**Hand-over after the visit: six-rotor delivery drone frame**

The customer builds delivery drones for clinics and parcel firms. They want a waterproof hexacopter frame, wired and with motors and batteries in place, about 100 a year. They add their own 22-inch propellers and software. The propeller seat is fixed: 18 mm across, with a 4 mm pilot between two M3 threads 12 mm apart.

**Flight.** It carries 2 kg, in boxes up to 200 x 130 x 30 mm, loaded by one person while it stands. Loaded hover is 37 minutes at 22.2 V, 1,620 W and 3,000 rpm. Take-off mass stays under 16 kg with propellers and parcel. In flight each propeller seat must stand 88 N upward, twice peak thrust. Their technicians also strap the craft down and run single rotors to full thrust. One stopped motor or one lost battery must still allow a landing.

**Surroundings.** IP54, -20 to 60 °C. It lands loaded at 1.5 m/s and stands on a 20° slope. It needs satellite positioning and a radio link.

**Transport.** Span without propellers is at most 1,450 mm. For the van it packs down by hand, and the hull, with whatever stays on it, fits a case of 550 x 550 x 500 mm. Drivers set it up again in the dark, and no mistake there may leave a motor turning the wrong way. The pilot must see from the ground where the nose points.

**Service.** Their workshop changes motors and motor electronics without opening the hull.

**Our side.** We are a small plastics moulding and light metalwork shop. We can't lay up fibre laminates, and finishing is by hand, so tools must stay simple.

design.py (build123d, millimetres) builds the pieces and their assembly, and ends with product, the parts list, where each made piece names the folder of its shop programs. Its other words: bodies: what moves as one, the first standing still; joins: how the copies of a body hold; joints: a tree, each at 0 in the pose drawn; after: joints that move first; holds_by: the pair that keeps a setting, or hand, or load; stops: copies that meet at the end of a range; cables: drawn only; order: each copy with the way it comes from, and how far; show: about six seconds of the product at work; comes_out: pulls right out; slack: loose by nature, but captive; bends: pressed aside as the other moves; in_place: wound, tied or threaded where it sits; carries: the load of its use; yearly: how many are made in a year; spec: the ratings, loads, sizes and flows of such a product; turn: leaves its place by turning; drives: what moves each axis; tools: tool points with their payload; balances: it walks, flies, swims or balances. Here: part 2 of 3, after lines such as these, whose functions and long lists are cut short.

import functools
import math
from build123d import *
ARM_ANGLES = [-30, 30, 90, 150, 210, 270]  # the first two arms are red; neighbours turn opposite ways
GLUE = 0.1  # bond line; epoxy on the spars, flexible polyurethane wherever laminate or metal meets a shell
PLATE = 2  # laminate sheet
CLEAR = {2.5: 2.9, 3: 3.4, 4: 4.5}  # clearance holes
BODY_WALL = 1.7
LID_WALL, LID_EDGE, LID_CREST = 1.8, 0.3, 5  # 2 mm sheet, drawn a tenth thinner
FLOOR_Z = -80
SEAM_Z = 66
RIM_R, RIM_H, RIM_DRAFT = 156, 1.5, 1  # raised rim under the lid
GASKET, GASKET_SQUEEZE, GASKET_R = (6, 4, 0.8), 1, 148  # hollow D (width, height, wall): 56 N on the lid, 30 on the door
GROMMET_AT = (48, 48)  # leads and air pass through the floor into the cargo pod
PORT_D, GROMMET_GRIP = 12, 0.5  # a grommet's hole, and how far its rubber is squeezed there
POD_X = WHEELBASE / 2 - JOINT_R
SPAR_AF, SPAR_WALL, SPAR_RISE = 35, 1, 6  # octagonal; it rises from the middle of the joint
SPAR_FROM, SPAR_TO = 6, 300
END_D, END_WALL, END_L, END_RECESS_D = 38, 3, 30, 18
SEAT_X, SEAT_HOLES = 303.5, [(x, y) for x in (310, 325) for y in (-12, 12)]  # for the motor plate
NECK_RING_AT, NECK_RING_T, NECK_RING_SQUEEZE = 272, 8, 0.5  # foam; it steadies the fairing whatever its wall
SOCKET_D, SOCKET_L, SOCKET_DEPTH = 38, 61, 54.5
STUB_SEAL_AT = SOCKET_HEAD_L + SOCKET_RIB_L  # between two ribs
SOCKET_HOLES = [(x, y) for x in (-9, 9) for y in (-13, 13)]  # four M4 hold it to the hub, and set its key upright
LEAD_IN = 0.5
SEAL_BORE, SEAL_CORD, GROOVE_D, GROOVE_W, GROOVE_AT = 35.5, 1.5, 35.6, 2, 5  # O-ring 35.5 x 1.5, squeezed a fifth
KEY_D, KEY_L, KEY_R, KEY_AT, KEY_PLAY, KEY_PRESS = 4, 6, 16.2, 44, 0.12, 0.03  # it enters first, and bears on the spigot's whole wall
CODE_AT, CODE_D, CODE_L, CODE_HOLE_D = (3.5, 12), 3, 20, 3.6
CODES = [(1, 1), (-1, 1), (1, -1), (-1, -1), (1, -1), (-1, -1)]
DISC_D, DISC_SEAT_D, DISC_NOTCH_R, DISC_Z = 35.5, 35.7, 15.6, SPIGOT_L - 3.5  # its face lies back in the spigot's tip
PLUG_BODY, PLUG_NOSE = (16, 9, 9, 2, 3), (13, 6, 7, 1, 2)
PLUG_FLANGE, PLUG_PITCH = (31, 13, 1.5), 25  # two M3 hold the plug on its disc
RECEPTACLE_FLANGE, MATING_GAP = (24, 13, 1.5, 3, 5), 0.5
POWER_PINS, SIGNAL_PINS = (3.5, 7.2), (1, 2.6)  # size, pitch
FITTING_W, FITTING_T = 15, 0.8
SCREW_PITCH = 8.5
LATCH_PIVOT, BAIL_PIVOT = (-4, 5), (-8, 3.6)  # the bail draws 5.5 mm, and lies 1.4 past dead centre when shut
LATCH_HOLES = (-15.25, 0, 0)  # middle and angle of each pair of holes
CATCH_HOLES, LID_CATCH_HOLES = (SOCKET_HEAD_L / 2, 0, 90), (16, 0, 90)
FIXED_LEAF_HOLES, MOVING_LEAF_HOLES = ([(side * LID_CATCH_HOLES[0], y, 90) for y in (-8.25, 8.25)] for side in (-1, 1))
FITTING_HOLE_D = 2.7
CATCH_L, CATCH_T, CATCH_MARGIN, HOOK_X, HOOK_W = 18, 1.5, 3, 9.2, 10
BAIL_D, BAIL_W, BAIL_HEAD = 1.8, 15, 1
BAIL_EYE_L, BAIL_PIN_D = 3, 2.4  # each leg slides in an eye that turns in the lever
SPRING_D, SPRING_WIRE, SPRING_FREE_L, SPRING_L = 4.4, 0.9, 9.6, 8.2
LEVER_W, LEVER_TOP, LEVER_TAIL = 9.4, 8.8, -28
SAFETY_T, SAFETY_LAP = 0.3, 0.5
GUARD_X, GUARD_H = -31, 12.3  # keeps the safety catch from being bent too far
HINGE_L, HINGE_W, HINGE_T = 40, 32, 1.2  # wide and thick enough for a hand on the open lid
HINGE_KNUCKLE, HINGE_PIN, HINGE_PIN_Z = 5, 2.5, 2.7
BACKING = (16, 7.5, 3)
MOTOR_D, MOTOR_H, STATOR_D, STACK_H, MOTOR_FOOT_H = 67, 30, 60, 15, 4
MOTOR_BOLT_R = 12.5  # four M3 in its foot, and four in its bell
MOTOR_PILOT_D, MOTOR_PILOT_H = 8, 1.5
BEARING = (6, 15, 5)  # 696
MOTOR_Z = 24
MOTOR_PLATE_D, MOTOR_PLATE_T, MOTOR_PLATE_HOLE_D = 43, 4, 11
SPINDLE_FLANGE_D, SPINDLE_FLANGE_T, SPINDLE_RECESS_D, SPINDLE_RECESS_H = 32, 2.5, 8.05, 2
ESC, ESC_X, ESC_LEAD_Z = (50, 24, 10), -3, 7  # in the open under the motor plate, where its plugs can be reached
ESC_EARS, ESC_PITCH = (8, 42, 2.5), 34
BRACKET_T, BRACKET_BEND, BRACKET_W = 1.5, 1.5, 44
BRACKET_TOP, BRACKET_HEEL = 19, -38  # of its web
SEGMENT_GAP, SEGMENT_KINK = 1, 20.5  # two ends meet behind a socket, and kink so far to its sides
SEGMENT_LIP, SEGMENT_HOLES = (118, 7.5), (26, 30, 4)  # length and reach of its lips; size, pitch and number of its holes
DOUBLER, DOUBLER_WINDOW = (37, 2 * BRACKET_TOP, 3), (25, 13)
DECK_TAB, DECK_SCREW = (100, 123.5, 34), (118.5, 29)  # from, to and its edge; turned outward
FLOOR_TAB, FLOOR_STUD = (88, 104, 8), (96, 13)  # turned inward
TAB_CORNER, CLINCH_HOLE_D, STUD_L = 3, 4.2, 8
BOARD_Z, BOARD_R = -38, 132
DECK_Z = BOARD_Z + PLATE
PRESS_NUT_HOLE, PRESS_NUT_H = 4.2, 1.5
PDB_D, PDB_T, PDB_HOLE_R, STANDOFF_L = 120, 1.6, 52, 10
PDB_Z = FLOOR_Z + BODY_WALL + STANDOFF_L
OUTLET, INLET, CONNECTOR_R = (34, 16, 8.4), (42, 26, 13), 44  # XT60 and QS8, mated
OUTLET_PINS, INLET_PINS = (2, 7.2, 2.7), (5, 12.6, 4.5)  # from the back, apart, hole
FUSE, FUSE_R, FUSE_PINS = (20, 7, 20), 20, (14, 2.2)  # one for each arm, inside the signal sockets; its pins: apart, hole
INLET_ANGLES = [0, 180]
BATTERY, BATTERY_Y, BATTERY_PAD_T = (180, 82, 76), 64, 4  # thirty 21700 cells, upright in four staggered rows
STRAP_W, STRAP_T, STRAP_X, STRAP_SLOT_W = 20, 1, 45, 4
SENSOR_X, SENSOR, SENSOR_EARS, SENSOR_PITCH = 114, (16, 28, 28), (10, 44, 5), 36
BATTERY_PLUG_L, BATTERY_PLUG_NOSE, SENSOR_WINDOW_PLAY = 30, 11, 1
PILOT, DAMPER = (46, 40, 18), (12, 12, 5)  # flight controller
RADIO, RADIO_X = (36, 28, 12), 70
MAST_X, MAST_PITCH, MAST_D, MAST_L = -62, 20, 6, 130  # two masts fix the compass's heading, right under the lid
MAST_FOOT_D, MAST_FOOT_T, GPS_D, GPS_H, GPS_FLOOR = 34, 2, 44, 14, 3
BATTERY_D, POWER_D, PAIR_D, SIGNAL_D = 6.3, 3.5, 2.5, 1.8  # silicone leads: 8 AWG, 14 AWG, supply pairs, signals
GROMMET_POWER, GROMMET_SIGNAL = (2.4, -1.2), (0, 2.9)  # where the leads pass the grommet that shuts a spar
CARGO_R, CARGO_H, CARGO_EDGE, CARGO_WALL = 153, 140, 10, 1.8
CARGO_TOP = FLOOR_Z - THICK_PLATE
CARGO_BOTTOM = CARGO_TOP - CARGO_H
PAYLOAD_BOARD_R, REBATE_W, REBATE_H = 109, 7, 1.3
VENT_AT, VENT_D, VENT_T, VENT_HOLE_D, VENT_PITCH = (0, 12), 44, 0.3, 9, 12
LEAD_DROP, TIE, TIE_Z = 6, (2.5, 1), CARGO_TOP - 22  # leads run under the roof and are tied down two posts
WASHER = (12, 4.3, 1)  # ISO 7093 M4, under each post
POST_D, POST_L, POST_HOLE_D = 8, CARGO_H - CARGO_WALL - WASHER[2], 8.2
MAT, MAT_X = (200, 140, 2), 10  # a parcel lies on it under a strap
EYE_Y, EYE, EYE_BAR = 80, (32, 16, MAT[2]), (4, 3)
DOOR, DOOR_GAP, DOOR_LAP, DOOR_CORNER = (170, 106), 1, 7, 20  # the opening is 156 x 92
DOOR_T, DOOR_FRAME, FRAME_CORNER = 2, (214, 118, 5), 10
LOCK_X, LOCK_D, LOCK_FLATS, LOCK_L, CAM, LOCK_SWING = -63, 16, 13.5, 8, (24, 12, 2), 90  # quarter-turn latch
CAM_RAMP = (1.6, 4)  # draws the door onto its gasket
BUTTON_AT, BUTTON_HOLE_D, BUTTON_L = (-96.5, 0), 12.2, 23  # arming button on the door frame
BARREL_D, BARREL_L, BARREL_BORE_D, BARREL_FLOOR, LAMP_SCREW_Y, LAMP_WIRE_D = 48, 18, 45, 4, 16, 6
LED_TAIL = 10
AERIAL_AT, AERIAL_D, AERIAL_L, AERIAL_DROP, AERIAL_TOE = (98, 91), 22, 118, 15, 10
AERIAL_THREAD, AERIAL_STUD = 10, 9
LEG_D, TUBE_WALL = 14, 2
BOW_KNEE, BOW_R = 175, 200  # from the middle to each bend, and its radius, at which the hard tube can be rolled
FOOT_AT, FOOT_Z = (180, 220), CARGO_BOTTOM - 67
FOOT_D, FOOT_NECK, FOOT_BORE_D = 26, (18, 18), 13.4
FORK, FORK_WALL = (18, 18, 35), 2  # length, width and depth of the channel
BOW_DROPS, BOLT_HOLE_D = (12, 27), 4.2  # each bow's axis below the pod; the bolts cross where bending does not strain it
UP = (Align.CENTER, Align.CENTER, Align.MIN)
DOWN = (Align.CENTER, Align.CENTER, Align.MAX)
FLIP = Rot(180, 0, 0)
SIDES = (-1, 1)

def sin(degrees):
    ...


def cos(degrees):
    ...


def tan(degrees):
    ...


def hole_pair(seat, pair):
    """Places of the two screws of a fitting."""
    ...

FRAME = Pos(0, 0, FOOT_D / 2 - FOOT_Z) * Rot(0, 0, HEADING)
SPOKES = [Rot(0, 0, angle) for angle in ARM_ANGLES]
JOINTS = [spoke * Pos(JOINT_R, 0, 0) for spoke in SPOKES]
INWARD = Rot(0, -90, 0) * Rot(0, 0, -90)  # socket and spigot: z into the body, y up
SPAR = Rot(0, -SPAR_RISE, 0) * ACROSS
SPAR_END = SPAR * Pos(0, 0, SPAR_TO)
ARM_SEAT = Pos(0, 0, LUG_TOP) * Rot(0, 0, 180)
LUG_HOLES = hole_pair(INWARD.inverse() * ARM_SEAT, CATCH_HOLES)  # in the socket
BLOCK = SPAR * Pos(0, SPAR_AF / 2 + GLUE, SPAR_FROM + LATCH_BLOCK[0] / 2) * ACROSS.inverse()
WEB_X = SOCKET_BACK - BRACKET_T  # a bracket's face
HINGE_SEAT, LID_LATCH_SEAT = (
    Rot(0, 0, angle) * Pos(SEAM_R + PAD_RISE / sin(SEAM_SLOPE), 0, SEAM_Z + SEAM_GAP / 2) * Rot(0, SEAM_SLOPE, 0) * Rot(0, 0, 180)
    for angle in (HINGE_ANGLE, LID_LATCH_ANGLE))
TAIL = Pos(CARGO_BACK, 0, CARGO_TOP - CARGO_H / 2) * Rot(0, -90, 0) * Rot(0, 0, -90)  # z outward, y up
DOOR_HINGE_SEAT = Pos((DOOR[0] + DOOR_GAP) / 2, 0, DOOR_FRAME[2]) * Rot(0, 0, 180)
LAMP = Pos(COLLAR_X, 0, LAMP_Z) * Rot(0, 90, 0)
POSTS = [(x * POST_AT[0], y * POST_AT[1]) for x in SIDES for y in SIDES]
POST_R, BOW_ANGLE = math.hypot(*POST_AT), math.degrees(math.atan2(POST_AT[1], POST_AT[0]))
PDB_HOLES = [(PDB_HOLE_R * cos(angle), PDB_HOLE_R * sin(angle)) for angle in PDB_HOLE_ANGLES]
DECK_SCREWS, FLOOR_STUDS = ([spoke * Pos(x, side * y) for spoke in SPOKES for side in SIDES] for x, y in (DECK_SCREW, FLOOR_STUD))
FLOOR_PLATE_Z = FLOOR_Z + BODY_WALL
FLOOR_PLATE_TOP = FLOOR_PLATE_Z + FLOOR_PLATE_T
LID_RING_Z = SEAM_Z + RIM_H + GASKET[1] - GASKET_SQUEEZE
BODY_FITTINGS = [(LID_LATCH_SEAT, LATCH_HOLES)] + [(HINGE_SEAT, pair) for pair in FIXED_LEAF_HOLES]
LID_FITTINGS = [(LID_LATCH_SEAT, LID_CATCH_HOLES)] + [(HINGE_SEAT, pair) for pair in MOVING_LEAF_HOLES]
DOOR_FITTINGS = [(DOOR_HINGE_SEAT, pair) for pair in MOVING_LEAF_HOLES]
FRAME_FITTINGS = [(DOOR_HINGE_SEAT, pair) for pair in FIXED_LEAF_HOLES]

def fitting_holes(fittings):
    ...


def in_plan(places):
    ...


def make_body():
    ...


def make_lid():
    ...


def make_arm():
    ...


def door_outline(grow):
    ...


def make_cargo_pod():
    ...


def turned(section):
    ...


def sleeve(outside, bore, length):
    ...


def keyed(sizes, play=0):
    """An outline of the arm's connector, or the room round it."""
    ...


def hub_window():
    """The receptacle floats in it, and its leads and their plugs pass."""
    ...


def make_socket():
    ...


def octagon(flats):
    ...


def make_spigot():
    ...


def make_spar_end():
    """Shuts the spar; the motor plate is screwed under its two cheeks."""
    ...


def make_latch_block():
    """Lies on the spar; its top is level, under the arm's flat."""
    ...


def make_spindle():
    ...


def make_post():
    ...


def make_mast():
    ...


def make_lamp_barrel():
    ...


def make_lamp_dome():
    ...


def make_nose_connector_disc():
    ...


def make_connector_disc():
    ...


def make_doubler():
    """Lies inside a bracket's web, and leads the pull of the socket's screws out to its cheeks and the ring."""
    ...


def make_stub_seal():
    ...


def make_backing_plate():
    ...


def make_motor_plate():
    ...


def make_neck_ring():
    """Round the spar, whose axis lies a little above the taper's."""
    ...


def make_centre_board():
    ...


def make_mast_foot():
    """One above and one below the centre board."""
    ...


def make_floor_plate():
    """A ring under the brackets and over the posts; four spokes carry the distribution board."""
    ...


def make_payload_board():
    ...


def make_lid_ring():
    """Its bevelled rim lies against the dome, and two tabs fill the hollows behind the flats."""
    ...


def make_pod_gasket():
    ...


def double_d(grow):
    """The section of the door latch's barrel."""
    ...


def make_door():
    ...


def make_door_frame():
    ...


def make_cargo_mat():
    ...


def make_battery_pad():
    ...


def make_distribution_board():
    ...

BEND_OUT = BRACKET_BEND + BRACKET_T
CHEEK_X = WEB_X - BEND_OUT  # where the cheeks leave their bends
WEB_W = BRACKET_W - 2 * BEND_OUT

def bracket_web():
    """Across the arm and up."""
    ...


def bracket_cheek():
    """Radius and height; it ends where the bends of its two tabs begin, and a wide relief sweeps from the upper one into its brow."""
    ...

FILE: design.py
def make_socket_bracket():
    web, cheek, outside = bracket_web(), bracket_cheek(), BRACKET_W / 2
    inside = outside - BRACKET_T
    bends = [  # the start and the way of each bend's axis, the way in which it begins, and its length
        ((CHEEK_X, WEB_W / 2, BRACKET_HEEL), (0, 0, 1), (1, 0, 0), BRACKET_TOP - BRACKET_HEEL),
        ((DECK_TAB[0], outside + BRACKET_BEND, BOARD_Z - BEND_OUT), (1, 0, 0), (0, 0, 1), DECK_TAB[1] - DECK_TAB[0]),
        ((FLOOR_TAB[0], inside - BRACKET_BEND, FLOOR_PLATE_TOP + BEND_OUT), (1, 0, 0), (0, 0, -1), FLOOR_TAB[1] - FLOOR_TAB[0])]
    tabs = [(DECK_TAB, outside + BRACKET_BEND, BOARD_Z - BRACKET_T, DECK_SCREW, CLINCH_HOLE_D),
            (FLOOR_TAB, inside - BRACKET_BEND, FLOOR_PLATE_TOP, FLOOR_STUD, CLEAR[3])]
    with BuildPart() as bracket:
        extrude(Plane.XZ.offset(-outside) * cheek, amount=BRACKET_T, dir=(0, -1, 0))
        for start, axis, first, length in bends:
            with BuildSketch(Plane(start, x_dir=first, z_dir=axis)):
                Circle(BEND_OUT)
                Circle(BRACKET_BEND, mode=Mode.SUBTRACT)
                Rectangle(BEND_OUT, BEND_OUT, align=Align.MIN, mode=Mode.INTERSECT)
            extrude(amount=length)
        for (start, end, edge), root, z, hole, d in tabs:
            with BuildSketch(Plane.XY.offset(z)) as tab:
                with Locations(((start + end) / 2, (root + edge) / 2)):
                    Rectangle(end - start, abs(edge - root))
                fillet(tab.vertices().filter_by(lambda v: abs(v.Y - edge) < 0.01), TAB_CORNER)
                with Locations(hole):
                    Circle(d / 2, mode=Mode.SUBTRACT)
            extrude(amount=BRACKET_T)
        mirror(about=Plane.XZ)
        extrude(Plane.YZ.offset(WEB_X) * web, amount=BRACKET_T, dir=(-1, 0, 0))
    return bracket.part


# ======== Ring segment: a bent channel from socket to socket, drawn in the body's frame across x

KINK = 180 / len(ARM_ANGLES)
SEGMENT_X = WEB_X * cos(KINK) + SEGMENT_KINK * sin(KINK)  # its inner face
SEGMENT_Y = WEB_X * sin(KINK) - SEGMENT_KINK * cos(KINK)  # from its middle to a kink
KINK_SETBACK = BRACKET_BEND * tan(KINK / 2)


def segment_back():
    """Between the kinks, along the ring and up."""
    d, pitch, count = SEGMENT_HOLES
    with BuildSketch() as back:
        Rectangle(2 * (SEGMENT_Y - KINK_SETBACK), 2 * BRACKET_TOP)
        with GridLocations(pitch, 0, count, 1):
            Circle(d / 2, mode=Mode.SUBTRACT)
    return back.sketch


def segment_end():
    """Across the arm and up: it lies behind the half of a socket that is toward -x."""
    window = hub_window()
    with BuildSketch() as end:
        with Locations((-SEGMENT_GAP / 2, 0)):
            Rectangle(SEGMENT_KINK - KINK_SETBACK - SEGMENT_GAP / 2, 2 * BRACKET_TOP, align=(Align.MAX, Align.CENTER))
        fillet(end.vertices().group_by(Axis.X)[-1], TAB_CORNER)
        add(window, mode=Mode.SUBTRACT)
        with Locations(*SOCKET_HOLES):
            Circle(CLEAR[4] / 2, mode=Mode.SUBTRACT)
    return end.sketch


def make_ring_segment():
    back, end, (length, reach) = segment_back(), segment_end(), SEGMENT_LIP
    with BuildPart() as segment:
        extrude(Rot(0, 0, KINK) * (Plane.YZ.offset(WEB_X) * end), amount=BRACKET_T, dir=(cos(KINK), sin(KINK), 0))
        with BuildSketch(Plane((SEGMENT_X - BRACKET_BEND, SEGMENT_Y - KINK_SETBACK, 0))):
            Circle(BEND_OUT)
            Circle(BRACKET_BEND, mode=Mode.SUBTRACT)
            Polygon((0, 0), (2 * BEND_OUT, 0), (2 * BEND_OUT, 2 * BEND_OUT * tan(KINK)), align=None, mode=Mode.INTERSECT)
        extrude(amount=BRACKET_TOP, both=True)
        mirror(about=Plane.XZ)
        extrude(Plane.YZ.offset(SEGMENT_X) * back, amount=BRACKET_T, dir=(1, 0, 0))
        with BuildSketch(Plane.XZ):
            with Locations((SEGMENT_X - BRACKET_BEND, BRACKET_TOP)):
                Circle(BEND_OUT)
                Circle(BRACKET_BEND, mode=Mode.SUBTRACT)
                Rectangle(BEND_OUT, BEND_OUT, align=Align.MIN, mode=Mode.INTERSECT)
            with Locations((SEGMENT_X - BRACKET_BEND, BRACKET_TOP + BEND_OUT)):
                Rectangle(reach - BEND_OUT, BRACKET_T, align=Align.MAX)
            mirror(about=Plane.XZ)
        extrude(amount=length / 2, both=True)
    return segment.part


# ======== Undercarriage

def bow_corners(n):
    """Foot, bend, bend and foot of the upper (0) or the lower (1) bow, whose middle is the origin."""
    hand = 1 - 2 * n
    knee = Vector(BOW_KNEE * cos(BOW_ANGLE), hand * BOW_KNEE * sin(BOW_ANGLE))
    foot, drop = Vector(FOOT_AT[0], hand * FOOT_AT[1]), Vector(0, 0, FOOT_Z - CARGO_BOTTOM + BOW_DROPS[n])
    return [drop - foot, -knee, knee, drop + foot]


def bow_bolts(n):
    """The places of its two bolts, z across it."""
    return [Rot(0, 0, (1 - 2 * n) * BOW_ANGLE + turn) * Pos(POST_R, 0) * Rot(90, 0, 0) for turn in (0, 180)]


def leg_bow(n):
    with BuildPart() as bow:
        with BuildLine() as path:
            FilletPolyline(*bow_corners(n), radius=BOW_R)
        line = path.wire()
        with BuildSketch(Plane(line @ 0, z_dir=line % 0)):
            Circle(LEG_D / 2)
            Circle(LEG_D / 2 - TUBE_WALL, mode=Mode.SUBTRACT)
        sweep(path=line)
        with Locations(*bow_bolts(n)):
            Cylinder(BOLT_HOLE_D / 2, 2 * LEG_D, mode=Mode.SUBTRACT)
    return bow.part


def make_leg_bow():
    return leg_bow(0)


def make_lower_leg_bow():
    return leg_bow(1)


def make_leg_fork():
    """A length of channel, its back on z = 0, drilled for either bow."""
    length, width, depth = FORK
    with BuildPart() as fork:
        Box(*FORK, align=UP)
        with Locations((0, 0, FORK_WALL)):
            Box(length, width - 2 * FORK_WALL, depth, align=UP, mode=Mode.SUBTRACT)
        Hole(CLEAR[4] / 2)
        with Locations(*[Location((0, 0, z), (90, 0, 0)) for z in BOW_DROPS]):
            Hole(BOLT_HOLE_D / 2)
    return fork.part


# ======== Bought parts

SUNK_D = 6.7  # ISO 10642 M3 head
BUTTON_HEADS = {2.5: (4.7, 1.4, 1.5), 3: (5.7, 1.65, 2), 4: (7.6, 2.2, 2.5)}  # ISO 7380: diameter, height, key


@functools.cache
def button_screw(d, length):
    head, height, key = BUTTON_HEADS[d]
    blank = turned([(0, -length), (0.76 * d, -length), (d, 0.12 * d - length), (d, 0), (head, 0), (head, 0.15 * height),
                    (0.8 * head, 0.65 * height), (0.5 * head, height), (0, height)])
    with BuildPart() as screw:
        add(blank)
        with BuildSketch(Plane.XY.offset(height)):
            RegularPolygon(key / 2, 6, major_radius=False)
        extrude(amount=-0.65 * height, mode=Mode.SUBTRACT)
    return screw.part


@functools.cache
def sunk_screw(length):
    blank = turned([(0, -length), (2.4, -length), (3, 0.3 - length), (3, (3 - SUNK_D) / 2), (SUNK_D, 0), (0, 0)])
    with BuildPart() as screw:
        add(blank)
        with BuildSketch():
            RegularPolygon(1, 6, major_radius=False)
        extrude(amount=-1.1, mode=Mode.SUBTRACT)
    return screw.part


def nut(flats, thread, height):
    with BuildPart() as hexagon:
        with BuildSketch():
            RegularPolygon(flats / 2, 6, major_radius=False)
            Circle(thread / 2, mode=Mode.SUBTRACT)
        extrude(amount=height)
    return hexagon.part


def block(sizes, corner):
    with BuildPart() as solid:
        with BuildSketch():
            RectangleRounded(*sizes[:2], corner)
        extrude(amount=sizes[2])
    return solid.part


def lock_nut(flats, thread, height):
    """ISO 10511: a hexagon under the collar that holds the nylon ring."""
    hexagon = nut(flats, thread, 0.62 * height)
    collar = turned([(thread, 0), (flats - 0.3, 0), (flats - 0.3, height - 0.5), (flats - 1.3, height), (thread, height)])
    with BuildPart() as whole:
        add([hexagon, collar])
    return whole.part


def dowel(d, length):
    edge = d / 10
    return turned([(0, 0), (d - 2 * edge, 0), (d, edge), (d, length - edge), (d - 2 * edge, length), (0, length)])


def make_clinch_nut():
    return turned([(3, -0.9), (CLINCH_HOLE_D, -0.9), (CLINCH_HOLE_D, 0), (6.3, 0), (6.3, 1.5), (3, 1.5)])


def make_stud():
    return turned([(0, 0), (3, 0), (3, STUD_L - 0.35), (2.3, STUD_L), (0, STUD_L)])


def make_spar():
    outside, bore = octagon(SPAR_AF), octagon(SPAR_AF - 2 * SPAR_WALL)
    with BuildPart() as spar:
        with BuildSketch():
            add(outside)
            add(bore, mode=Mode.SUBTRACT)
        extrude(amount=SPAR_TO - SPAR_FROM)
    return spar.part


def hollow_gasket(outline):
    """A hollow D on z = 0, round the outline of a sketch."""
    (width, height, wall), line = GASKET, outline.wire()
    edge = max(line.edges(), key=lambda edge: edge.length)
    with BuildPart() as gasket:
        with BuildSketch(Plane(edge @ 0, x_dir=Vector(0, 0, 1).cross(edge % 0), z_dir=edge % 0)):
            for inset, mode in ((0, Mode.ADD), (wall, Mode.SUBTRACT)):
                r, spring = width / 2 - inset, height - width / 2
                with BuildLine():
                    Polyline((-r, spring), (-r, inset), (r, inset), (r, spring))
                    CenterArc((0, spring), r, 0, 180)
                make_face(mode=mode)
        sweep(path=line)
    return gasket.part


def make_lid_gasket():
    with BuildSketch() as outline:
        Circle(GASKET_R)
    return hollow_gasket(outline.sketch)


def make_door_gasket():
    return hollow_gasket(door_outline(GASKET[0] / 2 - DOOR_LAP))


def make_o_ring():
    with BuildPart() as ring:
        Torus((SEAL_BORE + SEAL_CORD) / 2, SEAL_CORD / 2)
    return ring.part


def make_press_nut():
    """Its knurled shank stands up into the laminate, whose underside is z = 0."""
    shank = PRESS_NUT_HOLE + 0.08
    return turned([(3, -PRESS_NUT_H), (5.6, -PRESS_NUT_H), (5.6, 0), (shank, 0), (shank, PRESS_NUT_H), (3, PRESS_NUT_H)])


def grommet_blank():
    """The panel lies from z = 0 down."""
    with BuildPart() as grommet:
        with Locations((0, 0, 1), (0, 0, -PLATE - 1)):
            Cylinder(8, 2)
        fillet(grommet.edges(), 0.8)
        Cylinder(PORT_D / 2 + GROMMET_GRIP, PLATE, align=DOWN)
    return grommet.part


def make_grommet():
    blank = grommet_blank()
    with BuildPart() as grommet:
        add(blank)
        Hole(4)
        fillet(grommet.edges().filter_by(GeomType.CIRCLE).filter_by(lambda edge: edge.radius < 4.1), 0.4)
    return grommet.part


def make_sealing_grommet():
    """It closes round each of an arm's three leads."""
    blank, (x, y) = grommet_blank(), GROMMET_POWER
    with BuildPart() as grommet:
        add(blank)
        with Locations((-x, y), (x, y)):
            Hole(POWER_D / 2)
        with Locations(GROMMET_SIGNAL):
            Hole(SIGNAL_D / 2)
    return grommet.part


def make_latch_base():
    """Two ears carry the lever's rivet; the shut lever lies on a lanced tab, and the tail is turned up as a guard."""
    (x, z), inside = LATCH_PIVOT, LEVER_W - 2 * FITTING_T - 0.3
    with BuildPart() as base:
        with BuildSketch() as plate:
            Polygon((GUARD_X, -3), (x - 7, -FITTING_W / 2), (x + 2.7, -inside / 2), (x + 2.7, inside / 2), (x - 7, FITTING_W / 2),
                    (GUARD_X, 3), align=None)
            fillet(plate.vertices().group_by(Axis.X)[1], 4)
            with Locations(*in_plan(hole_pair(Pos(), LATCH_HOLES))):
                Circle(FITTING_HOLE_D / 2, mode=Mode.SUBTRACT)
        extrude(amount=FITTING_T)
        with BuildSketch(Plane.XZ):
            with Locations((x, z)):
                Circle(2.7)
            with Locations((x, z / 2)):
                Rectangle(5.4, z)
        extrude(amount=inside / 2, both=True)
        with Locations((x, 0, FITTING_T)):
            Box(6, inside - 2 * FITTING_T, 2 * z, align=UP, mode=Mode.SUBTRACT)
        with Locations(Location((x, 0, z), (90, 0, 0))):
            Cylinder(1, LEVER_W + 1)
        with Locations((LEVER_TAIL + 4, 0, 0)):
            Box(FITTING_T, 6, LEVER_TOP - FITTING_T, align=UP)
        with Locations((GUARD_X + FITTING_T / 2, 0, 0)):
            Box(FITTING_T, 6, GUARD_H, align=UP)
    return base.part


def make_latch_lever():
    with BuildPart() as lever:
        with BuildSketch(Plane.XZ):  # two flanges, deep at the pivots
            with Locations(LATCH_PIVOT):
                Circle(LEVER_TOP - LATCH_PIVOT[1])
            with Locations(BAIL_PIVOT):
                Circle(BAIL_PIN_D / 2 + FITTING_T)
            with Locations((LEVER_TAIL + 4, LEVER_TOP - FITTING_T)):
                Circle(FITTING_T)
            make_hull()
            with Locations(LATCH_PIVOT):
                Circle(1.03, mode=Mode.SUBTRACT)
            with Locations(BAIL_PIVOT):
                Circle(BAIL_PIN_D / 2 + 0.03, mode=Mode.SUBTRACT)
        extrude(amount=LEVER_W / 2, both=True)
        Box(100, LEVER_W - 2 * FITTING_T, 30, mode=Mode.SUBTRACT)
        with BuildSketch(Plane.XY.offset(LEVER_TOP)):  # the screws are reached through the back
            with Locations(((LEVER_TAIL + LATCH_PIVOT[0] - 2) / 2, 0)):
                Rectangle(LATCH_PIVOT[0] - 2 - LEVER_TAIL, LEVER_W)
            with Locations(LATCH_HOLES[:2]):
                SlotCenterToCenter(SCREW_PITCH, 5.4, mode=Mode.SUBTRACT)
        extrude(amount=-FITTING_T)
    return lever.part


# Each leg of a bail at its eye: z toward its head, y toward the lever
BAIL_LEGS = [Plane((BAIL_PIVOT[0], side * BAIL_W / 2, BAIL_PIVOT[1]), x_dir=(0, 0, -side), z_dir=(-1, 0, 0)).location for side in SIDES]


def make_toggle_latch_bail():
    """Its legs pass their eyes and springs, and end in heads."""
    (x, z), y, bar, seat = BAIL_PIVOT, BAIL_W / 2, HOOK_X + BAIL_D / 2, BAIL_EYE_L / 2 + SPRING_L
    with BuildPart() as bail:
        with BuildLine(Plane.XY.offset(z)) as path:
            FilletPolyline((x - seat, -y), (bar, -y), (bar, y), (x - seat, y), radius=2)
        line = path.wire()
        with BuildSketch(Plane(line @ 0, z_dir=line % 0)):
            Circle(BAIL_D / 2)
        sweep(path=line)
        with Locations(*[leg * Pos(0, 0, seat) for leg in BAIL_LEGS]):
            Cylinder(SPRING_D / 2, BAIL_HEAD, align=UP)
    return bail.part


def make_bail_eye():
    """Round a leg of the bail, which lies along z; its pin stands through a flange of the lever."""
    with BuildPart() as eye:
        Cylinder(SPRING_D / 2, BAIL_EYE_L)
        Cylinder(BAIL_PIN_D / 2, (BAIL_W - LEVER_W) / 2 + FITTING_T, rotation=(-90, 0, 0), align=UP)
        Hole(BAIL_D / 2 + 0.04)
    return eye.part


def make_safety_catch():
    """A leaf behind the lever's tail, whose crest snaps over it."""
    x, t, crest = LEVER_TAIL - 0.2, SAFETY_T, LEVER_TOP + 0.9
    with BuildPart() as leaf:
        with BuildSketch(Plane.XZ):
            front = [(x, FITTING_T), (x, LEVER_TOP), (x + 0.2 + SAFETY_LAP, crest), (x - 0.8, crest + 2)]
            Polygon(*front, *[(u - t, v) for u, v in reversed(front)], align=None)
        extrude(amount=2.5, both=True)
    return leaf.part


def catch_plate(holes, narrow):
    """Wide round its screws, and tapered from there to x = narrow."""
    bar_z, back, margin = BAIL_PIVOT[1], HOOK_X - CATCH_T, math.copysign(CATCH_MARGIN, narrow - holes[0])
    with BuildPart() as catch:
        with BuildSketch() as plate:
            edge = [(holes[0] - margin, FITTING_W / 2), (holes[0] + margin, FITTING_W / 2), (narrow, HOOK_W / 2)]
            Polygon(*edge, *[(x, -y) for x, y in reversed(edge)], align=None)
            fillet(plate.vertices().filter_by(lambda v: abs(v.X - back) > GLUE), 2)
            with Locations(*in_plan(hole_pair(Pos(), holes))):
                Circle(FITTING_HOLE_D / 2, mode=Mode.SUBTRACT)
        extrude(amount=CATCH_T, dir=(0, 0, 1))
        with BuildSketch(Plane.XZ):  # the hook leans over the bail
            Polygon((back, 0), (HOOK_X, 0), (HOOK_X, bar_z + 0.5), (HOOK_X + 1.6, bar_z + 2.1), (HOOK_X + 0.5, bar_z + 3.2), (back, bar_z + 1.1), align=None)
        extrude(amount=HOOK_W / 2, both=True)
    return catch.part


def make_catch():
    """Screwed before its hook; its tail covers the stub's notch."""
    return catch_plate(CATCH_HOLES, CATCH_L)


def make_lid_catch():
    return catch_plate(LID_CATCH_HOLES, HOOK_X - CATCH_T)


def hinge_leaf(side):
    """side -1: the fixed leaf with the outer knuckles and the pin; 1: the moving leaf."""
    r, fifth = HINGE_KNUCKLE / 2, HINGE_W / 5
    with BuildPart() as leaf:
        with BuildSketch():
            with Locations((side * (HINGE_L / 2 + r + 0.2) / 2, 0)):
                RectangleRounded(HINGE_L / 2 - r - 0.2, HINGE_W, 2)
            with Locations(*in_plan(fitting_holes([(Pos(), pair) for pair in (MOVING_LEAF_HOLES if side > 0 else FIXED_LEAF_HOLES)]))):
                Circle(FITTING_HOLE_D / 2, mode=Mode.SUBTRACT)
        extrude(amount=HINGE_T)
        for y in ([-fifth, fifth] if side > 0 else [-2 * fifth, 0, 2 * fifth]):
            with Locations(Location((0, y, HINGE_PIN_Z), (90, 0, 0))):
                Cylinder(r, fifth - 0.1)
            with Locations((side * (r + 0.3), y, HINGE_T / 2)):
                Box(2 * r, fifth - 0.1, HINGE_T)
        with Locations(Location((0, 0, HINGE_PIN_Z), (90, 0, 0))):
            Cylinder(HINGE_PIN / 2 + 0.03 * (side > 0), HINGE_W, mode=Mode.SUBTRACT if side > 0 else Mode.ADD)
    return leaf.part


def make_lock_barrel():
    """The door's front face lies on z = 0, under its sealed head."""
    shank = double_d(0)
    with BuildPart() as barrel:
        Cone(11, 10, 2, align=UP)
        extrude(shank, amount=-LOCK_L)
        Hole(4.55)
    return barrel.part


def make_lock_knob():
    with BuildPart() as knob:
        with Locations((0, 0, 2)):
            Cylinder(8, 3, align=UP)
            Cylinder(4.5, LOCK_L + 2.1, align=DOWN)
            Box(6, 6, LOCK_L + 2.1 + CAM[2], align=DOWN)  # drives the cam
        with BuildSketch(Plane.XZ):
            with Locations((0, 9)):
                RectangleRounded(28, 11, 4)
        extrude(amount=2, both=True)
    return knob.part


def make_lock_cam():
    """Points along x, cranked forward to bear behind the pod's wall."""
    (reach, width, t), (rise, run), root, grip = CAM, CAM_RAMP, -LOCK_L - 0.1, -DOOR_FRAME[2] - CARGO_WALL - GLUE
    with BuildPart() as cam:
        with BuildSketch(Plane.XZ):
            Polygon((-6, root - t), (10, root - t), (13, grip - t), (reach, grip - t), (reach, grip - rise), (reach - run, grip),
                    (12, grip), (9, root), (-6, root), align=None)
        extrude(amount=width / 2, both=True)
        with BuildSketch(Plane.YZ.offset(reach)):
            Polygon((width / 2, grip - rise), (width / 2, grip), (width / 2 - run, grip), align=None)
            mirror(about=Plane.YZ)
        extrude(amount=-reach, mode=Mode.SUBTRACT)
        Box(6, 6, -2 * (root - t), mode=Mode.SUBTRACT)
        with Locations((0, 0, root - t)):
            Cylinder(5, 2, align=DOWN)  # the head of its screw
    return cam.part


def contacts():
    """Place and diameter of the two power and the two signal contacts."""
    (power, across), (signal, up) = POWER_PINS, SIGNAL_PINS
    return [((side * across / 2, 0), power) for side in SIDES] + [((0, side * up / 2), signal) for side in SIDES]


def make_arm_plug():
    """Its flange lies on z = 0, on the disc in the spigot's tip."""
    tail, flange, nose = keyed(PLUG_BODY), block(PLUG_FLANGE, 3), Pos(0, 0, PLUG_FLANGE[2]) * keyed(PLUG_NOSE)
    with BuildPart() as plug:
        add(flange)
        extrude(tail, amount=-PLUG_BODY[2])
        extrude(nose, amount=PLUG_NOSE[2])
        chamfer(plug.edges().group_by(Axis.Z)[-1], LEAD_IN)
        for at, d in contacts():
            with Locations((*at, PLUG_FLANGE[2] + PLUG_NOSE[2])):
                Hole(d / 2, 5)
        with GridLocations(PLUG_PITCH, 0, 2, 1):
            Hole(CLEAR[3] / 2)
    return plug.part


def make_arm_receptacle():
    """The back of its flange lies on z = 0, on the ring; its funnel finds the plug's nose before the contacts meet."""
    front = DISC_Z + PLUG_FLANGE[2] + MATING_GAP - SOCKET_L
    shroud, mouth, flange = Pos(0, 0, front) * keyed(PLUG_BODY), Pos(0, 0, front) * keyed(PLUG_NOSE, 0.05), keyed(RECEPTACLE_FLANGE)
    with BuildPart() as receptacle:
        extrude(shroud, amount=PLUG_BODY[2] - front)
        extrude(flange, amount=-RECEPTACLE_FLANGE[2])
        extrude(mouth, amount=PLUG_NOSE[2], mode=Mode.SUBTRACT)
        chamfer(receptacle.faces().sort_by(Axis.Z)[0].inner_wires()[0].edges(), 2 * LEAD_IN)
        for at, d in contacts():
            with Locations((*at, front + PLUG_NOSE[2])):
                Cylinder(d / 2 - 0.01, 5, align=DOWN)
            chamfer(receptacle.edges(Select.LAST).filter_by(GeomType.CIRCLE).sort_by(Axis.Z)[0], d / 4)
    return receptacle.part


BEARING_Z = (1.5, MOTOR_H - 11)


def make_motor_base():
    tube = BEARING_Z[1] + BEARING[2]
    with BuildPart() as base:
        with BuildSketch():
            Circle(STATOR_D / 2 - 1)
            with PolarLocations(STATOR_D * 0.37, 8, 22.5):
                Circle(3.6, mode=Mode.SUBTRACT)
            with PolarLocations(MOTOR_BOLT_R, 4, 45):
                Circle(1.5, mode=Mode.SUBTRACT)
        extrude(amount=MOTOR_FOOT_H)
        Cylinder(10, tube, align=UP)
        Cylinder(BEARING[1] / 2 - 1, tube, align=UP, mode=Mode.SUBTRACT)
        Cylinder(BEARING[1] / 2, BEARING_Z[0] + BEARING[2], align=UP, mode=Mode.SUBTRACT)
        with Locations((0, 0, tube)):
            Hole(BEARING[1] / 2, BEARING[2])
    return base.part


def make_motor_stator():
    with BuildPart() as stator:
        with Locations((0, 0, MOTOR_H / 2)):
            Cylinder(STATOR_D / 2, STACK_H)
            Cylinder(STATOR_D / 2 - 1.5, STACK_H + 4)  # end windings
            Cylinder(10, MOTOR_H, mode=Mode.SUBTRACT)
            with PolarLocations(STATOR_D * 0.43, 12):
                Box(STATOR_D * 0.3, 1.8, MOTOR_H, mode=Mode.SUBTRACT)
    return stator.part


def make_motor_bell():
    gap, skirt = STATOR_D + 0.6, MOTOR_FOOT_H + 1
    blank = turned([(0, 1), (BEARING[0] - 0.02, 1), (BEARING[0] - 0.02, MOTOR_H - 5), (SPINDLE_FLANGE_D, MOTOR_H - 5), (38, MOTOR_H - 3.5),
                    (gap, MOTOR_H - 3.5), (gap, skirt), (MOTOR_D, skirt), (MOTOR_D, MOTOR_H - 3.5), (MOTOR_D - 4, MOTOR_H - 1.5),
                    (SPINDLE_FLANGE_D, MOTOR_H - 1.5), (SPINDLE_FLANGE_D, MOTOR_H), (MOTOR_PILOT_D, MOTOR_H),
                    (MOTOR_PILOT_D, MOTOR_H + MOTOR_PILOT_H), (0, MOTOR_H + MOTOR_PILOT_H)])
    with BuildPart() as bell:
        add(blank)
        with BuildSketch(Plane.XY.offset(MOTOR_H)):
            with PolarLocations(24, 6, 30):
                RectangleRounded(9, 17, 3)
        extrude(amount=-5, mode=Mode.SUBTRACT)
        with Locations((0, 0, MOTOR_H)), PolarLocations(MOTOR_BOLT_R, 4, 45):
            Hole(1.5, 4)
    return bell.part


def make_speed_controller():
    """Its heat plate lies on z = 0, and has an ear at each side."""
    case, ears = block(ESC, 2), block(ESC_EARS, 3)
    with BuildPart() as controller:
        add([Pos(ESC_X, 0) * case, ears])
        with Locations((ESC_X, 0, ESC[2])):
            Box(ESC[0] - 6, ESC[1] - 4, 1, align=DOWN, mode=Mode.SUBTRACT)  # the potting's face
        with PolarLocations(ESC_PITCH / 2, 2, 90):
            Hole(CLEAR[3] / 2)
    return controller.part


def mated_connector(sizes, pins):
    """Board socket and cable plug, lying along x from x = 0."""
    (length, width, height), (back, pitch, d) = sizes, pins
    with BuildPart() as pair:
        with BuildSketch(Plane.YZ) as face:
            Rectangle(width, height, align=(Align.CENTER, Align.MIN))
            chamfer(face.vertices().group_by(Axis.X)[-1], height / 4)  # the key
        extrude(amount=length)
        with Locations((0.75 * length, 0, height)), GridLocations(2.5, 0, 4, 1):
            Box(1, width / 2, 1, mode=Mode.SUBTRACT)  # grip
        with Locations((back, 0, 0)), GridLocations(0, pitch, 1, 2):
            Cylinder(d / 2 - GLUE, PDB_T + 1, align=DOWN)
    return pair.part


def make_arm_fuse():
    """A blade fuse in its board holder, lying along x."""
    (length, width, height), (pitch, d) = FUSE, FUSE_PINS
    holder, blade = block((length, width, height / 2), 1), block((length - 1, width - 2, height), 1)
    with BuildPart() as fuse:
        add([holder, blade])
        with GridLocations(pitch, 0, 2, 1):
            Cylinder(d / 2 - GLUE, PDB_T + 1, align=DOWN)
    return fuse.part


def make_battery():
    with BuildPart() as battery:
        Box(*BATTERY, align=UP)
        fillet(battery.edges(), 3)
    return battery.part


def strap(span, height):
    """A loop along y, whose lower run lies under z = 0."""
    with BuildPart() as loop:
        with BuildSketch(Plane.YZ):
            with Locations((0, height / 2)):
                RectangleRounded(span + 2 * STRAP_T, height + 2 * STRAP_T, 1 + STRAP_T)
                RectangleRounded(span, height, 1, mode=Mode.SUBTRACT)
        extrude(amount=STRAP_W / 2, both=True)
        with Locations((0, 0, height + STRAP_T)):
            Box(STRAP_W, span * 0.6, STRAP_T, align=UP)  # hook-and-loop overlap
    return loop.part


def make_battery_strap():
    """Round a battery and the board under it."""
    return strap(BATTERY[1], PLATE + BATTERY_PAD_T + BATTERY[2])


def make_cargo_strap():
    """Round the bars of two eyes, pulled up with no parcel in it."""
    return strap(2 * EYE_Y + EYE_BAR[0], EYE_BAR[1])


def make_strap_eye():
    base = block(EYE, 3)
    with BuildPart() as eye:
        add(base)
        with Locations((0, 0, EYE[2] + STRAP_T)):
            Box(EYE[0] - 4, *EYE_BAR, align=UP)
        fillet(eye.edges(Select.LAST).filter_by(Axis.X), 1)
        with GridLocations(STRAP_W + 5, 0, 2, 1):
            Box(3, 2 * EYE_BAR[0], EYE[2] + STRAP_T + EYE_BAR[1], align=UP)
    return eye.part


def make_power_module():
    """Hangs under z = 0 by two threaded ears; its socket looks up, and its leads leave toward -x."""
    ears, case, mouth = block(SENSOR_EARS, 3), block(SENSOR, 2), block((INLET[2] - 2, INLET[1] - 2, BATTERY_PLUG_NOSE + 1), 1.5)
    with BuildPart() as module:
        add([FLIP * ears, FLIP * case])
        add(FLIP * mouth, mode=Mode.SUBTRACT)
        with GridLocations(0, SENSOR_PITCH, 1, 2):
            Hole(1.5)
    return module.part


def make_battery_plug():
    grip, nose = block((INLET[2], INLET[1], BATTERY_PLUG_L), 2), block((INLET[2] - 1.96, INLET[1] - 1.96, BATTERY_PLUG_NOSE), 1.5)
    with BuildPart() as plug:
        add([grip, FLIP * nose])
    return plug.part


def make_flight_controller():
    case = block(PILOT, 4)
    with BuildPart() as controller:
        add(case)
        chamfer(controller.edges().group_by(Axis.Z)[-1], 2)
        with Locations((0, 0, PILOT[2] / 2)), GridLocations(PILOT[0], 8, 2, 4):
            Box(1, 6.5, 4, mode=Mode.SUBTRACT)  # keyed sockets
    return controller.part


def make_gps():
    blank = turned([(0, 0), (GPS_D, 0), (GPS_D, GPS_H - 5), (GPS_D - 10, GPS_H), (0, GPS_H)])
    with BuildPart() as receiver:
        add(blank)
        with Locations((0, 0, GPS_H)), GridLocations(MAST_PITCH, 0, 2, 1):
            CounterBoreHole(CLEAR[3] / 2, 3.2, GPS_H - GPS_FLOOR)
    return receiver.part


def make_vent():
    with BuildPart() as vent:
        Cylinder(VENT_D / 2, VENT_T, align=UP)
    return vent.part


def make_button():
    blank = turned([(0, -18), (10, -18), (10, -12), (12, -12), (12, 0), (14, 0), (14, 0.7), (12.4, 1.5), (9, 1.5), (9, 1.8), (0, 1.8)])
    with BuildPart() as button:
        add(blank)
        with Locations((0, 0, -18)), GridLocations(5, 0, 2, 1):
            Box(0.5, 2.2, 5, align=DOWN)
    return button.part


def make_led_module():
    """Its lead leaves through a moulded tail."""
    tail = LAMP_WIRE_D - 2 * GLUE
    return turned([(0, -LED_TAIL), (tail, -LED_TAIL), (tail, 0), (20, 0), (20, 1.6), (8, 1.6), (8, 4), (5, 6), (0, 6)])


def make_aerial():
    """Its stud stands up through the pod's floor, z = 0; the whip lies along x."""
    r = AERIAL_D / 2
    with BuildPart() as aerial:
        with Locations(Location((0, 0, -AERIAL_DROP), (0, 90, 0))):
            Cylinder(r, AERIAL_L, align=UP)
        fillet(aerial.edges().filter_by(GeomType.CIRCLE).sort_by(Axis.X)[-1], r - 2)
        Cylinder(r + 1, AERIAL_DROP + r + 1, align=DOWN)
        Cylinder(AERIAL_THREAD / 2, AERIAL_STUD, align=UP)
    return aerial.part

def make_cable_tie():
    """Round a post and the leads on its +y side."""
    (width, t), reach = TIE, POST_D / 2 + PAIR_D
    with BuildPart() as tie:
        with BuildSketch():
            with Locations((0, PAIR_D / 2)):
                SlotOverall(POST_D / 2 + reach + 2 * t, POST_D + 2 * t, rotation=90)
                SlotOverall(POST_D / 2 + reach, POST_D, rotation=90, mode=Mode.SUBTRACT)
        extrude(amount=width / 2, both=True)
        with Locations((POST_D / 2 + 1.9, PAIR_D / 2, 0)):
            Box(3.6, 5, 4.7)  # its head
    return tie.part


def make_foot():
    """A ball about the tube's end; the tube lies along +z."""
    with BuildPart() as foot:
        Sphere(FOOT_D / 2)
        Cylinder(FOOT_NECK[0] / 2, FOOT_NECK[1], align=UP)
        Cylinder(FOOT_BORE_D / 2, FOOT_D, align=UP, mode=Mode.SUBTRACT)
    return foot.part


# ======== Places, in the body's frame

ARMS = range(len(JOINTS))
SOCKETS = [joint * INWARD for joint in JOINTS]
SPARS = [joint * SPAR for joint in JOINTS]
MOTORS = [joint * Pos(POD_X, 0, MOTOR_Z) for joint in JOINTS]
UNDER_MOTORS = [motor * Pos(0, 0, -MOTOR_PLATE_T) * FLIP for motor in MOTORS]
SECTORS = [spoke * Rot(0, 0, KINK) for spoke in SPOKES]
DISCS = [socket * Pos(0, 0, DISC_Z - PLATE / 2) * Rot(0, 90 - 90 * x, 0) * Pos(0, 0, -PLATE / 2) for socket, (x, _) in zip(SOCKETS, CODES)]
DOUBLER_Z = SOCKET_L + 2 * BRACKET_T
CODE_PINS = [socket * Pos(x * CODE_AT[0], y * CODE_AT[1], SOCKET_L - CODE_L) for socket, (x, y) in zip(SOCKETS, CODES)]
LATCH_SEATS = [joint * ARM_SEAT for joint in JOINTS] + [LID_LATCH_SEAT]
HINGE_SEATS = [HINGE_SEAT, TAIL * DOOR_HINGE_SEAT]
PDB_TOP, HOLD_Z = PDB_Z + PDB_T, CARGO_BOTTOM + CARGO_WALL
BATTERY_Z, PILOT_Z, MAST_TOP = DECK_Z + BATTERY_PAD_T, DECK_Z + DAMPER[2], DECK_Z + MAST_FOOT_T + MAST_L
DAMPERS = [(x * (PILOT[0] - DAMPER[0] - 4) / 2, y * (PILOT[1] - DAMPER[1] - 4) / 2) for x in SIDES for y in SIDES]
SENSORS = [Rot(0, 0, angle) * Pos(SENSOR_X, 0, BOARD_Z) for angle in INLET_ANGLES]
MASTS = [Pos(MAST_X + side * MAST_PITCH / 2, 0) for side in SIDES]
BOWS = [Pos(0, 0, CARGO_BOTTOM - drop) for drop in BOW_DROPS]
BOLTS = [bow * bolt for n, bow in enumerate(BOWS) for bolt in bow_bolts(n)]
FORKS = [Pos(x, y, CARGO_BOTTOM) * Rot(0, 0, math.copysign(BOW_ANGLE, x * y)) * FLIP for x, y in POSTS]
FEET = [bow * Plane(foot, z_dir=knee - foot).location for n, bow in enumerate(BOWS) for foot, knee in (bow_corners(n)[:2], bow_corners(n)[:1:-1])]
BUTTON = TAIL * Pos(*BUTTON_AT, DOOR_FRAME[2])
VENT = TAIL * Pos(*VENT_AT, DOOR_FRAME[2] - DOOR_T) * FLIP
LOCK = TAIL * Pos(LOCK_X, 0, DOOR_FRAME[2]) * Rot(0, 0, 180)
AERIAL = Pos(*AERIAL_AT, CARGO_BOTTOM) * Rot(0, 0, AERIAL_TOE)

# Every backing plate: seat, pair of holes, and the wall that it lies behind
FITTINGS = ([(seat, pair, BODY_WALL) for seat, pair in BODY_FITTINGS]
            + [(seat, pair, LID_WALL) for seat, pair in LID_FITTINGS]
            + [(TAIL * seat, pair, DOOR_T) for seat, pair in DOOR_FITTINGS]
            + [(TAIL * seat, pair, DOOR_FRAME[2] + CARGO_WALL) for seat, pair in FRAME_FITTINGS])
UNDER_HEAD = {LATCH_HOLES: FITTING_T, LID_CATCH_HOLES: CATCH_T, **dict.fromkeys(FIXED_LEAF_HOLES + MOVING_LEAF_HOLES, HINGE_T)}
BACKINGS = [seat * Pos(*pair[:2], -wall - GLUE - BACKING[2]) * Rot(0, 0, pair[2]) for seat, pair, wall in FITTINGS]
FITTING_SCREWS = [hole * Pos(0, 0, UNDER_HEAD[pair]) for seat, pair, _ in FITTINGS for hole in hole_pair(seat, pair)]
SHORT_SCREWS = 2 * (len(FITTINGS) - len(FRAME_FITTINGS))


def circle_of(radius, count, start=0, z=0):
    return [Pos(radius * cos(start + 360 * k / count), radius * sin(start + 360 * k / count), z) for k in range(count)]


def each(frames, *places):
    return [frame * place for frame in frames for place in places]


def put(piece, places):
    return [FRAME * place * piece for place in places]


if __name__ == "__main__":
    arm = make_arm()
    assembly = Compound(children=[
        FRAME * make_body(),  # Body-1
        *put(make_socket(), SOCKETS),  # Socket
        *put(make_stub_seal(), each(SOCKETS, Pos(0, 0, STUB_SEAL_AT))),  # Stub seal
        *put(dowel(KEY_D, KEY_L), each(SOCKETS, Location((0, KEY_R, KEY_AT), (-90, 0, 0)))),  # Key pin
        *put(dowel(CODE_D, CODE_L), CODE_PINS),  # Code pin
        *put(make_arm_receptacle(), each(SOCKETS, Pos(0, 0, SOCKET_L))),  # Arm receptacle
        *put(make_socket_bracket(), SPOKES),  # Socket bracket
        *put(make_ring_segment(), SECTORS),  # Ring segment
        *put(make_doubler(), each(SOCKETS, Pos(0, 0, DOUBLER_Z))),  # Doubler
        *put(button_screw(4, 12), each(SOCKETS, *[Pos(*at, DOUBLER_Z + DOUBLER[2]) for at in SOCKET_HOLES])),  # Socket screw
        *put(make_clinch_nut(), each(DECK_SCREWS, Pos(0, 0, BOARD_Z - BRACKET_T) * FLIP)),  # Clinch nut
        FRAME * Pos(0, 0, FLOOR_PLATE_Z) * make_floor_plate(),  # Floor plate-1
        *put(make_stud(), each(FLOOR_STUDS, Pos(0, 0, FLOOR_PLATE_Z))),  # Stud
        *put(lock_nut(5.5, 3, 4), each(FLOOR_STUDS, Pos(0, 0, FLOOR_PLATE_TOP + BRACKET_T))),  # Bracket nut
        *put(sleeve(CLINCH_HOLE_D, 3, STANDOFF_L), [Pos(x, y, FLOOR_PLATE_Z) for x, y in PDB_HOLES]),  # Standoff
        FRAME * Pos(0, 0, PDB_Z) * make_distribution_board(),  # Distribution board-1
        *put(button_screw(3, 6), [Pos(x, y, PDB_TOP) for x, y in PDB_HOLES]),  # Board screw
        *put(make_arm_fuse(), [Rot(0, 0, angle) * Pos(FUSE_R, 0, PDB_TOP) for angle in ARM_ANGLES]),  # Arm fuse
        *put(mated_connector(OUTLET, OUTLET_PINS), [Rot(0, 0, angle) * Pos(CONNECTOR_R, 0, PDB_TOP) for angle in ARM_ANGLES]),  # Outlet connector
        *put(mated_connector(INLET, INLET_PINS), [Rot(0, 0, angle) * Pos(CONNECTOR_R, 0, PDB_TOP) for angle in INLET_ANGLES]),  # Inlet connector
        FRAME * Pos(*GROMMET_AT, FLOOR_PLATE_Z) * make_grommet(),  # Grommet-1
        FRAME * Pos(0, 0, BOARD_Z) * make_centre_board(),  # Centre board-1
        *put(button_screw(3, 6), each(DECK_SCREWS, Pos(0, 0, DECK_Z))),  # Centre board screw
        *put(make_power_module(), SENSORS),  # Power module
        *put(button_screw(3, 8), each(SENSORS, *circle_of(SENSOR_PITCH / 2, 2, 90, PLATE))),  # Power module screw
        *put(make_battery_plug(), SENSORS),  # Battery plug
        *put(make_battery_pad(), circle_of(BATTERY_Y, 2, 90, DECK_Z)),  # Battery pad
        *put(make_battery(), circle_of(BATTERY_Y, 2, 90, BATTERY_Z)),  # Battery
        *put(make_battery_strap(), each(circle_of(BATTERY_Y, 2, 90, BOARD_Z), *circle_of(STRAP_X, 2))),  # Battery strap
        *put(block(DAMPER, 1), [Pos(x, y, DECK_Z) for x, y in DAMPERS]),  # Damper
        FRAME * Pos(0, 0, PILOT_Z) * make_flight_controller(),  # Flight controller-1
        FRAME * Pos(RADIO_X, 0, DECK_Z) * block(RADIO, 2),  # Radio-1
        *put(make_mast_foot(), [Pos(MAST_X, 0, z) for z in (BOARD_Z - MAST_FOOT_T, DECK_Z)]),  # Mast foot
        *put(make_mast(), each(MASTS, Pos(0, 0, MAST_TOP - MAST_L))),  # Mast
        *put(button_screw(3, 12), each(MASTS, Pos(0, 0, BOARD_Z - MAST_FOOT_T) * FLIP)),  # Mast screw
        FRAME * Pos(MAST_X, 0, MAST_TOP) * make_gps(),  # Satellite receiver-1
        *put(button_screw(3, 10), each(MASTS, Pos(0, 0, MAST_TOP + GPS_FLOOR))),  # Receiver screw
        FRAME * Pos(0, 0, SEAM_Z + RIM_H) * make_lid_gasket(),  # Lid gasket-1
        FRAME * make_lid(),  # Lid-1
        FRAME * Pos(0, 0, LID_RING_Z) * make_lid_ring(),  # Lid ring-1
        *put(make_backing_plate(), BACKINGS),  # Backing plate
        *put(make_toggle_latch_bail(), LATCH_SEATS),  # Toggle latch bail
        *put(make_bail_eye(), each(LATCH_SEATS, *BAIL_LEGS)),  # Bail eye
        *put(sleeve(SPRING_D, SPRING_D - 2 * SPRING_WIRE, SPRING_L), each(each(LATCH_SEATS, *BAIL_LEGS), Pos(0, 0, BAIL_EYE_L / 2))),  # Bail spring
        *put(make_latch_base(), LATCH_SEATS),  # Latch base
        *put(make_latch_lever(), LATCH_SEATS),  # Latch lever
        *put(make_safety_catch(), LATCH_SEATS),  # Safety catch
        *put(make_catch(), LATCH_SEATS[:-1]),  # Catch
        *put(button_screw(2.5, 6), each(each(SOCKETS, *LUG_HOLES), Pos(0, 0, CATCH_T))),  # Catch screw
        FRAME * LID_LATCH_SEAT * make_lid_catch(),  # Lid catch-1
        *put(hinge_leaf(-1), HINGE_SEATS),  # Fixed hinge leaf
        *put(hinge_leaf(1), HINGE_SEATS),  # Moving hinge leaf
        *put(button_screw(2.5, 6), FITTING_SCREWS[:SHORT_SCREWS]),  # Fitting screw
        *put(button_screw(2.5, 12), FITTING_SCREWS[SHORT_SCREWS:]),  # Door frame screw
        *put(arm, JOINTS[:2]),  # Red arm
        *put(arm, JOINTS[2:]),  # White arm
        *put(make_spigot(), SOCKETS),  # Spigot
        *put(make_o_ring(), each(SOCKETS, Pos(0, 0, GROOVE_AT + GROOVE_W / 2))),  # O-ring
        *put(make_nose_connector_disc(), DISCS[:2]),  # Nose connector disc
        *put(make_connector_disc(), DISCS[2:]),  # Connector disc
        *put(make_press_nut(), each(SOCKETS, *circle_of(PLUG_PITCH / 2, 2, 0, DISC_Z - PLATE))),  # Press nut
        *put(make_arm_plug(), each(SOCKETS, Pos(0, 0, DISC_Z))),  # Arm plug
        *put(button_screw(3, 6), each(SOCKETS, *circle_of(PLUG_PITCH / 2, 2, 0, DISC_Z + PLUG_FLANGE[2]))),  # Plug screw
        *put(make_spar(), each(SPARS, Pos(0, 0, SPAR_FROM))),  # Spar
        *put(make_latch_block(), each(JOINTS, BLOCK)),  # Latch block
        *put(button_screw(2.5, 8), each(LATCH_SEATS[:-1], *hole_pair(Pos(0, 0, FITTING_T), LATCH_HOLES))),  # Latch screw
        *put(make_neck_ring(), each(SPARS, Pos(0, 0, NECK_RING_AT))),  # Neck ring
        *put(make_spar_end(), each(JOINTS, SPAR_END)),  # Spar end
        *put(make_sealing_grommet(), each(JOINTS, SPAR_END * Pos(0, 0, END_WALL))),  # Sealing grommet
        *put(make_motor_plate(), each(MOTORS, Pos(0, 0, -MOTOR_PLATE_T))),  # Motor plate
        *put(button_screw(3, 10), each(UNDER_MOTORS, *[Pos(x - POD_X, y) for x, y in SEAT_HOLES])),  # Motor plate screw
        *put(sunk_screw(8), each(UNDER_MOTORS, *circle_of(MOTOR_BOLT_R, 4, 45))),  # Motor screw
        *put(make_speed_controller(), UNDER_MOTORS),  # Speed controller
        *put(button_screw(3, 6), each(UNDER_MOTORS, *circle_of(ESC_PITCH / 2, 2, 90, ESC_EARS[2]))),  # Controller screw
        *put(make_motor_base(), MOTORS),  # Motor base
        *put(make_motor_stator(), MOTORS),  # Motor stator
        *put(sleeve(BEARING[1], BEARING[0], BEARING[2]), each(MOTORS, *[Pos(0, 0, z) for z in BEARING_Z])),  # Motor bearing
        *put(make_motor_bell(), MOTORS),  # Motor bell
        *put(make_spindle(), each(MOTORS, Pos(0, 0, MOTOR_H))),  # Spindle
        *put(button_screw(3, 6), each(MOTORS, *circle_of(MOTOR_BOLT_R, 4, 45, MOTOR_H + SPINDLE_FLANGE_T))),  # Spindle screw
        FRAME * Pos(0, 0, CARGO_TOP) * make_payload_board(),  # Payload board-1
        FRAME * Pos(0, 0, FLOOR_Z - REBATE_H) * make_pod_gasket(),  # Pod gasket-1
        FRAME * make_cargo_pod(),  # Cargo pod-1
        FRAME * Pos(MAT_X, 0, HOLD_Z) * make_cargo_mat(),  # Cargo mat-1
        *put(make_strap_eye(), circle_of(EYE_Y, 2, 90, HOLD_Z)),  # Strap eye
        FRAME * Pos(0, 0, HOLD_Z + MAT[2] + STRAP_T) * make_cargo_strap(),  # Cargo strap-1
        *put(sleeve(*WASHER), [Pos(x, y, HOLD_Z) for x, y in POSTS]),  # Leg washer
        *put(make_post(), [Pos(x, y, CARGO_TOP - POST_L) for x, y in POSTS]),  # Post
        *put(make_cable_tie(), [Pos(x, y, TIE_Z) for x, y in POSTS[1::2]]),  # Cable tie
        *put(button_screw(4, 16), [Pos(x, y, FLOOR_PLATE_TOP) for x, y in POSTS]),  # Post screw
        FRAME * TAIL * make_door_frame(),  # Door frame-1
        FRAME * TAIL * make_door_gasket(),  # Door gasket-1
        FRAME * TAIL * Pos(0, 0, DOOR_FRAME[2] - DOOR_T) * make_door(),  # Door-1
        FRAME * VENT * make_vent(),  # Vent-1
        FRAME * LOCK * make_lock_barrel(),  # Door latch barrel-1
        FRAME * LOCK * Pos(0, 0, -DOOR_T) * FLIP * nut(19, LOCK_D, 2.5),  # Door latch nut-1
        FRAME * LOCK * make_lock_knob(),  # Door latch knob-1
        FRAME * LOCK * make_lock_cam(),  # Door latch cam-1
        FRAME * BUTTON * make_button(),  # Arming button-1
        FRAME * BUTTON * Pos(0, 0, -DOOR_FRAME[2] - CARGO_WALL) * FLIP * nut(14, 12, 2.5),  # Button nut-1
        FRAME * LAMP * make_lamp_barrel(),  # Lamp barrel-1
        *put(button_screw(3, 6), each(each([LAMP], *circle_of(LAMP_SCREW_Y, 2, 90, -CARGO_WALL)), FLIP)),  # Lamp screw
        FRAME * LAMP * Pos(0, 0, BARREL_FLOOR) * make_led_module(),  # LED module-1
        FRAME * LAMP * Pos(0, 0, BARREL_L) * make_lamp_dome(),  # Lamp dome-1
        FRAME * AERIAL * make_aerial(),  # Aerial-1
        FRAME * AERIAL * Pos(0, 0, CARGO_WALL) * nut(14, AERIAL_THREAD, 4),  # Aerial nut-1
        *put(make_leg_fork(), FORKS),  # Leg fork
        *put(button_screw(4, 16), each(FORKS, Pos(0, 0, FORK_WALL))),  # Leg screw
        FRAME * BOWS[0] * make_leg_bow(),  # Leg bow-1
        FRAME * BOWS[1] * make_lower_leg_bow(),  # Lower leg bow-1
        *put(button_screw(4, 25), each(BOLTS, Pos(0, 0, FORK[1] / 2))),  # Leg bolt
        *put(lock_nut(7, 4, 5), each(BOLTS, FLIP * Pos(0, 0, FORK[1] / 2))),  # Leg nut
        *put(make_foot(), FEET),  # Foot
    ])


# ======== The product

def point(place, *local):
    """A point of a place, in the frame of the floor."""
    return [round(v, 3) for v in (FRAME * place * Pos(*local)).position]


def way(place, *local):
    """A direction or a move of a place, in the frame of the floor."""
    return [round(v, 5) for v in (FRAME * place * Pos(*local)).position - (FRAME * place).position]


def nth(name, k, count=1):
    """The k-th set of copies of a piece, counted from 0."""
    return [f"{name}-{k * count + n + 1}" for n in range(count)]


def pairs(these, those, how):
    """Joins each of these to the one of those that it belongs to."""
    return [[this, those[n * len(those) // len(these)], how] for n, this in enumerate(these)]


def step(copies, place=Pos(), move=(0, 0, 40), *more):
    """Puts copies in; the moves lead from their seat outward."""
    if more:
        return {"put": copies, "path": [way(place, *one) for one in (move, *more)]}
    return {"put": copies, "from": way(place, *Vector(move).normalized()), "travel": round(Vector(move).length)}


def group(name, first, *steps):
    return {"group": name, "steps": [{"put": first}, *steps]}


def cable(d, colour, body, corners, place=Pos()):
    """A cable round its corners, bent to no less than three diameters."""
    corners = [Vector(corner) for corner in corners]
    runs = [(b - a).normalized() for a, b in zip(corners, corners[1:])]
    through = [(corners[0], runs[0])]
    for corner, before, after in zip(corners[1:], runs, runs[1:]):
        reach = max(3.05 * d * tan(before.get_angle(after) / 2), d)
        through += [(corner - before * reach, before), (corner + after * reach, after)]
    through.append((corners[-1], runs[-1]))
    return {"d": d, "finish": f"{colour} rubber", "through": [[body, point(place, *at), way(place, *run)] for at, run in through]}


def made(folder, material, finish, **more):
    return {"folder": folder, "material": material, "finish": finish, **more}


def bought(name, material, finish, grams, **more):
    return {"bought": name, "material": material, "finish": finish, "grams": grams, **more}


def standard(size):
    return {"bought": size, "material": STAINLESS, "finish": "stainless steel"}


def screw(size):
    """Liquid thread lock would crack the polycarbonate, so screws are bought with a patch."""
    return standard(f"{size} with nylon locking patch")


def thread(d, pitch, start, end, male=False, at=Pos()):
    x, y, _ = at.position
    return {"male": male, "d": d, "pitch": pitch, "from": [x, y, start], "to": [x, y, end]}
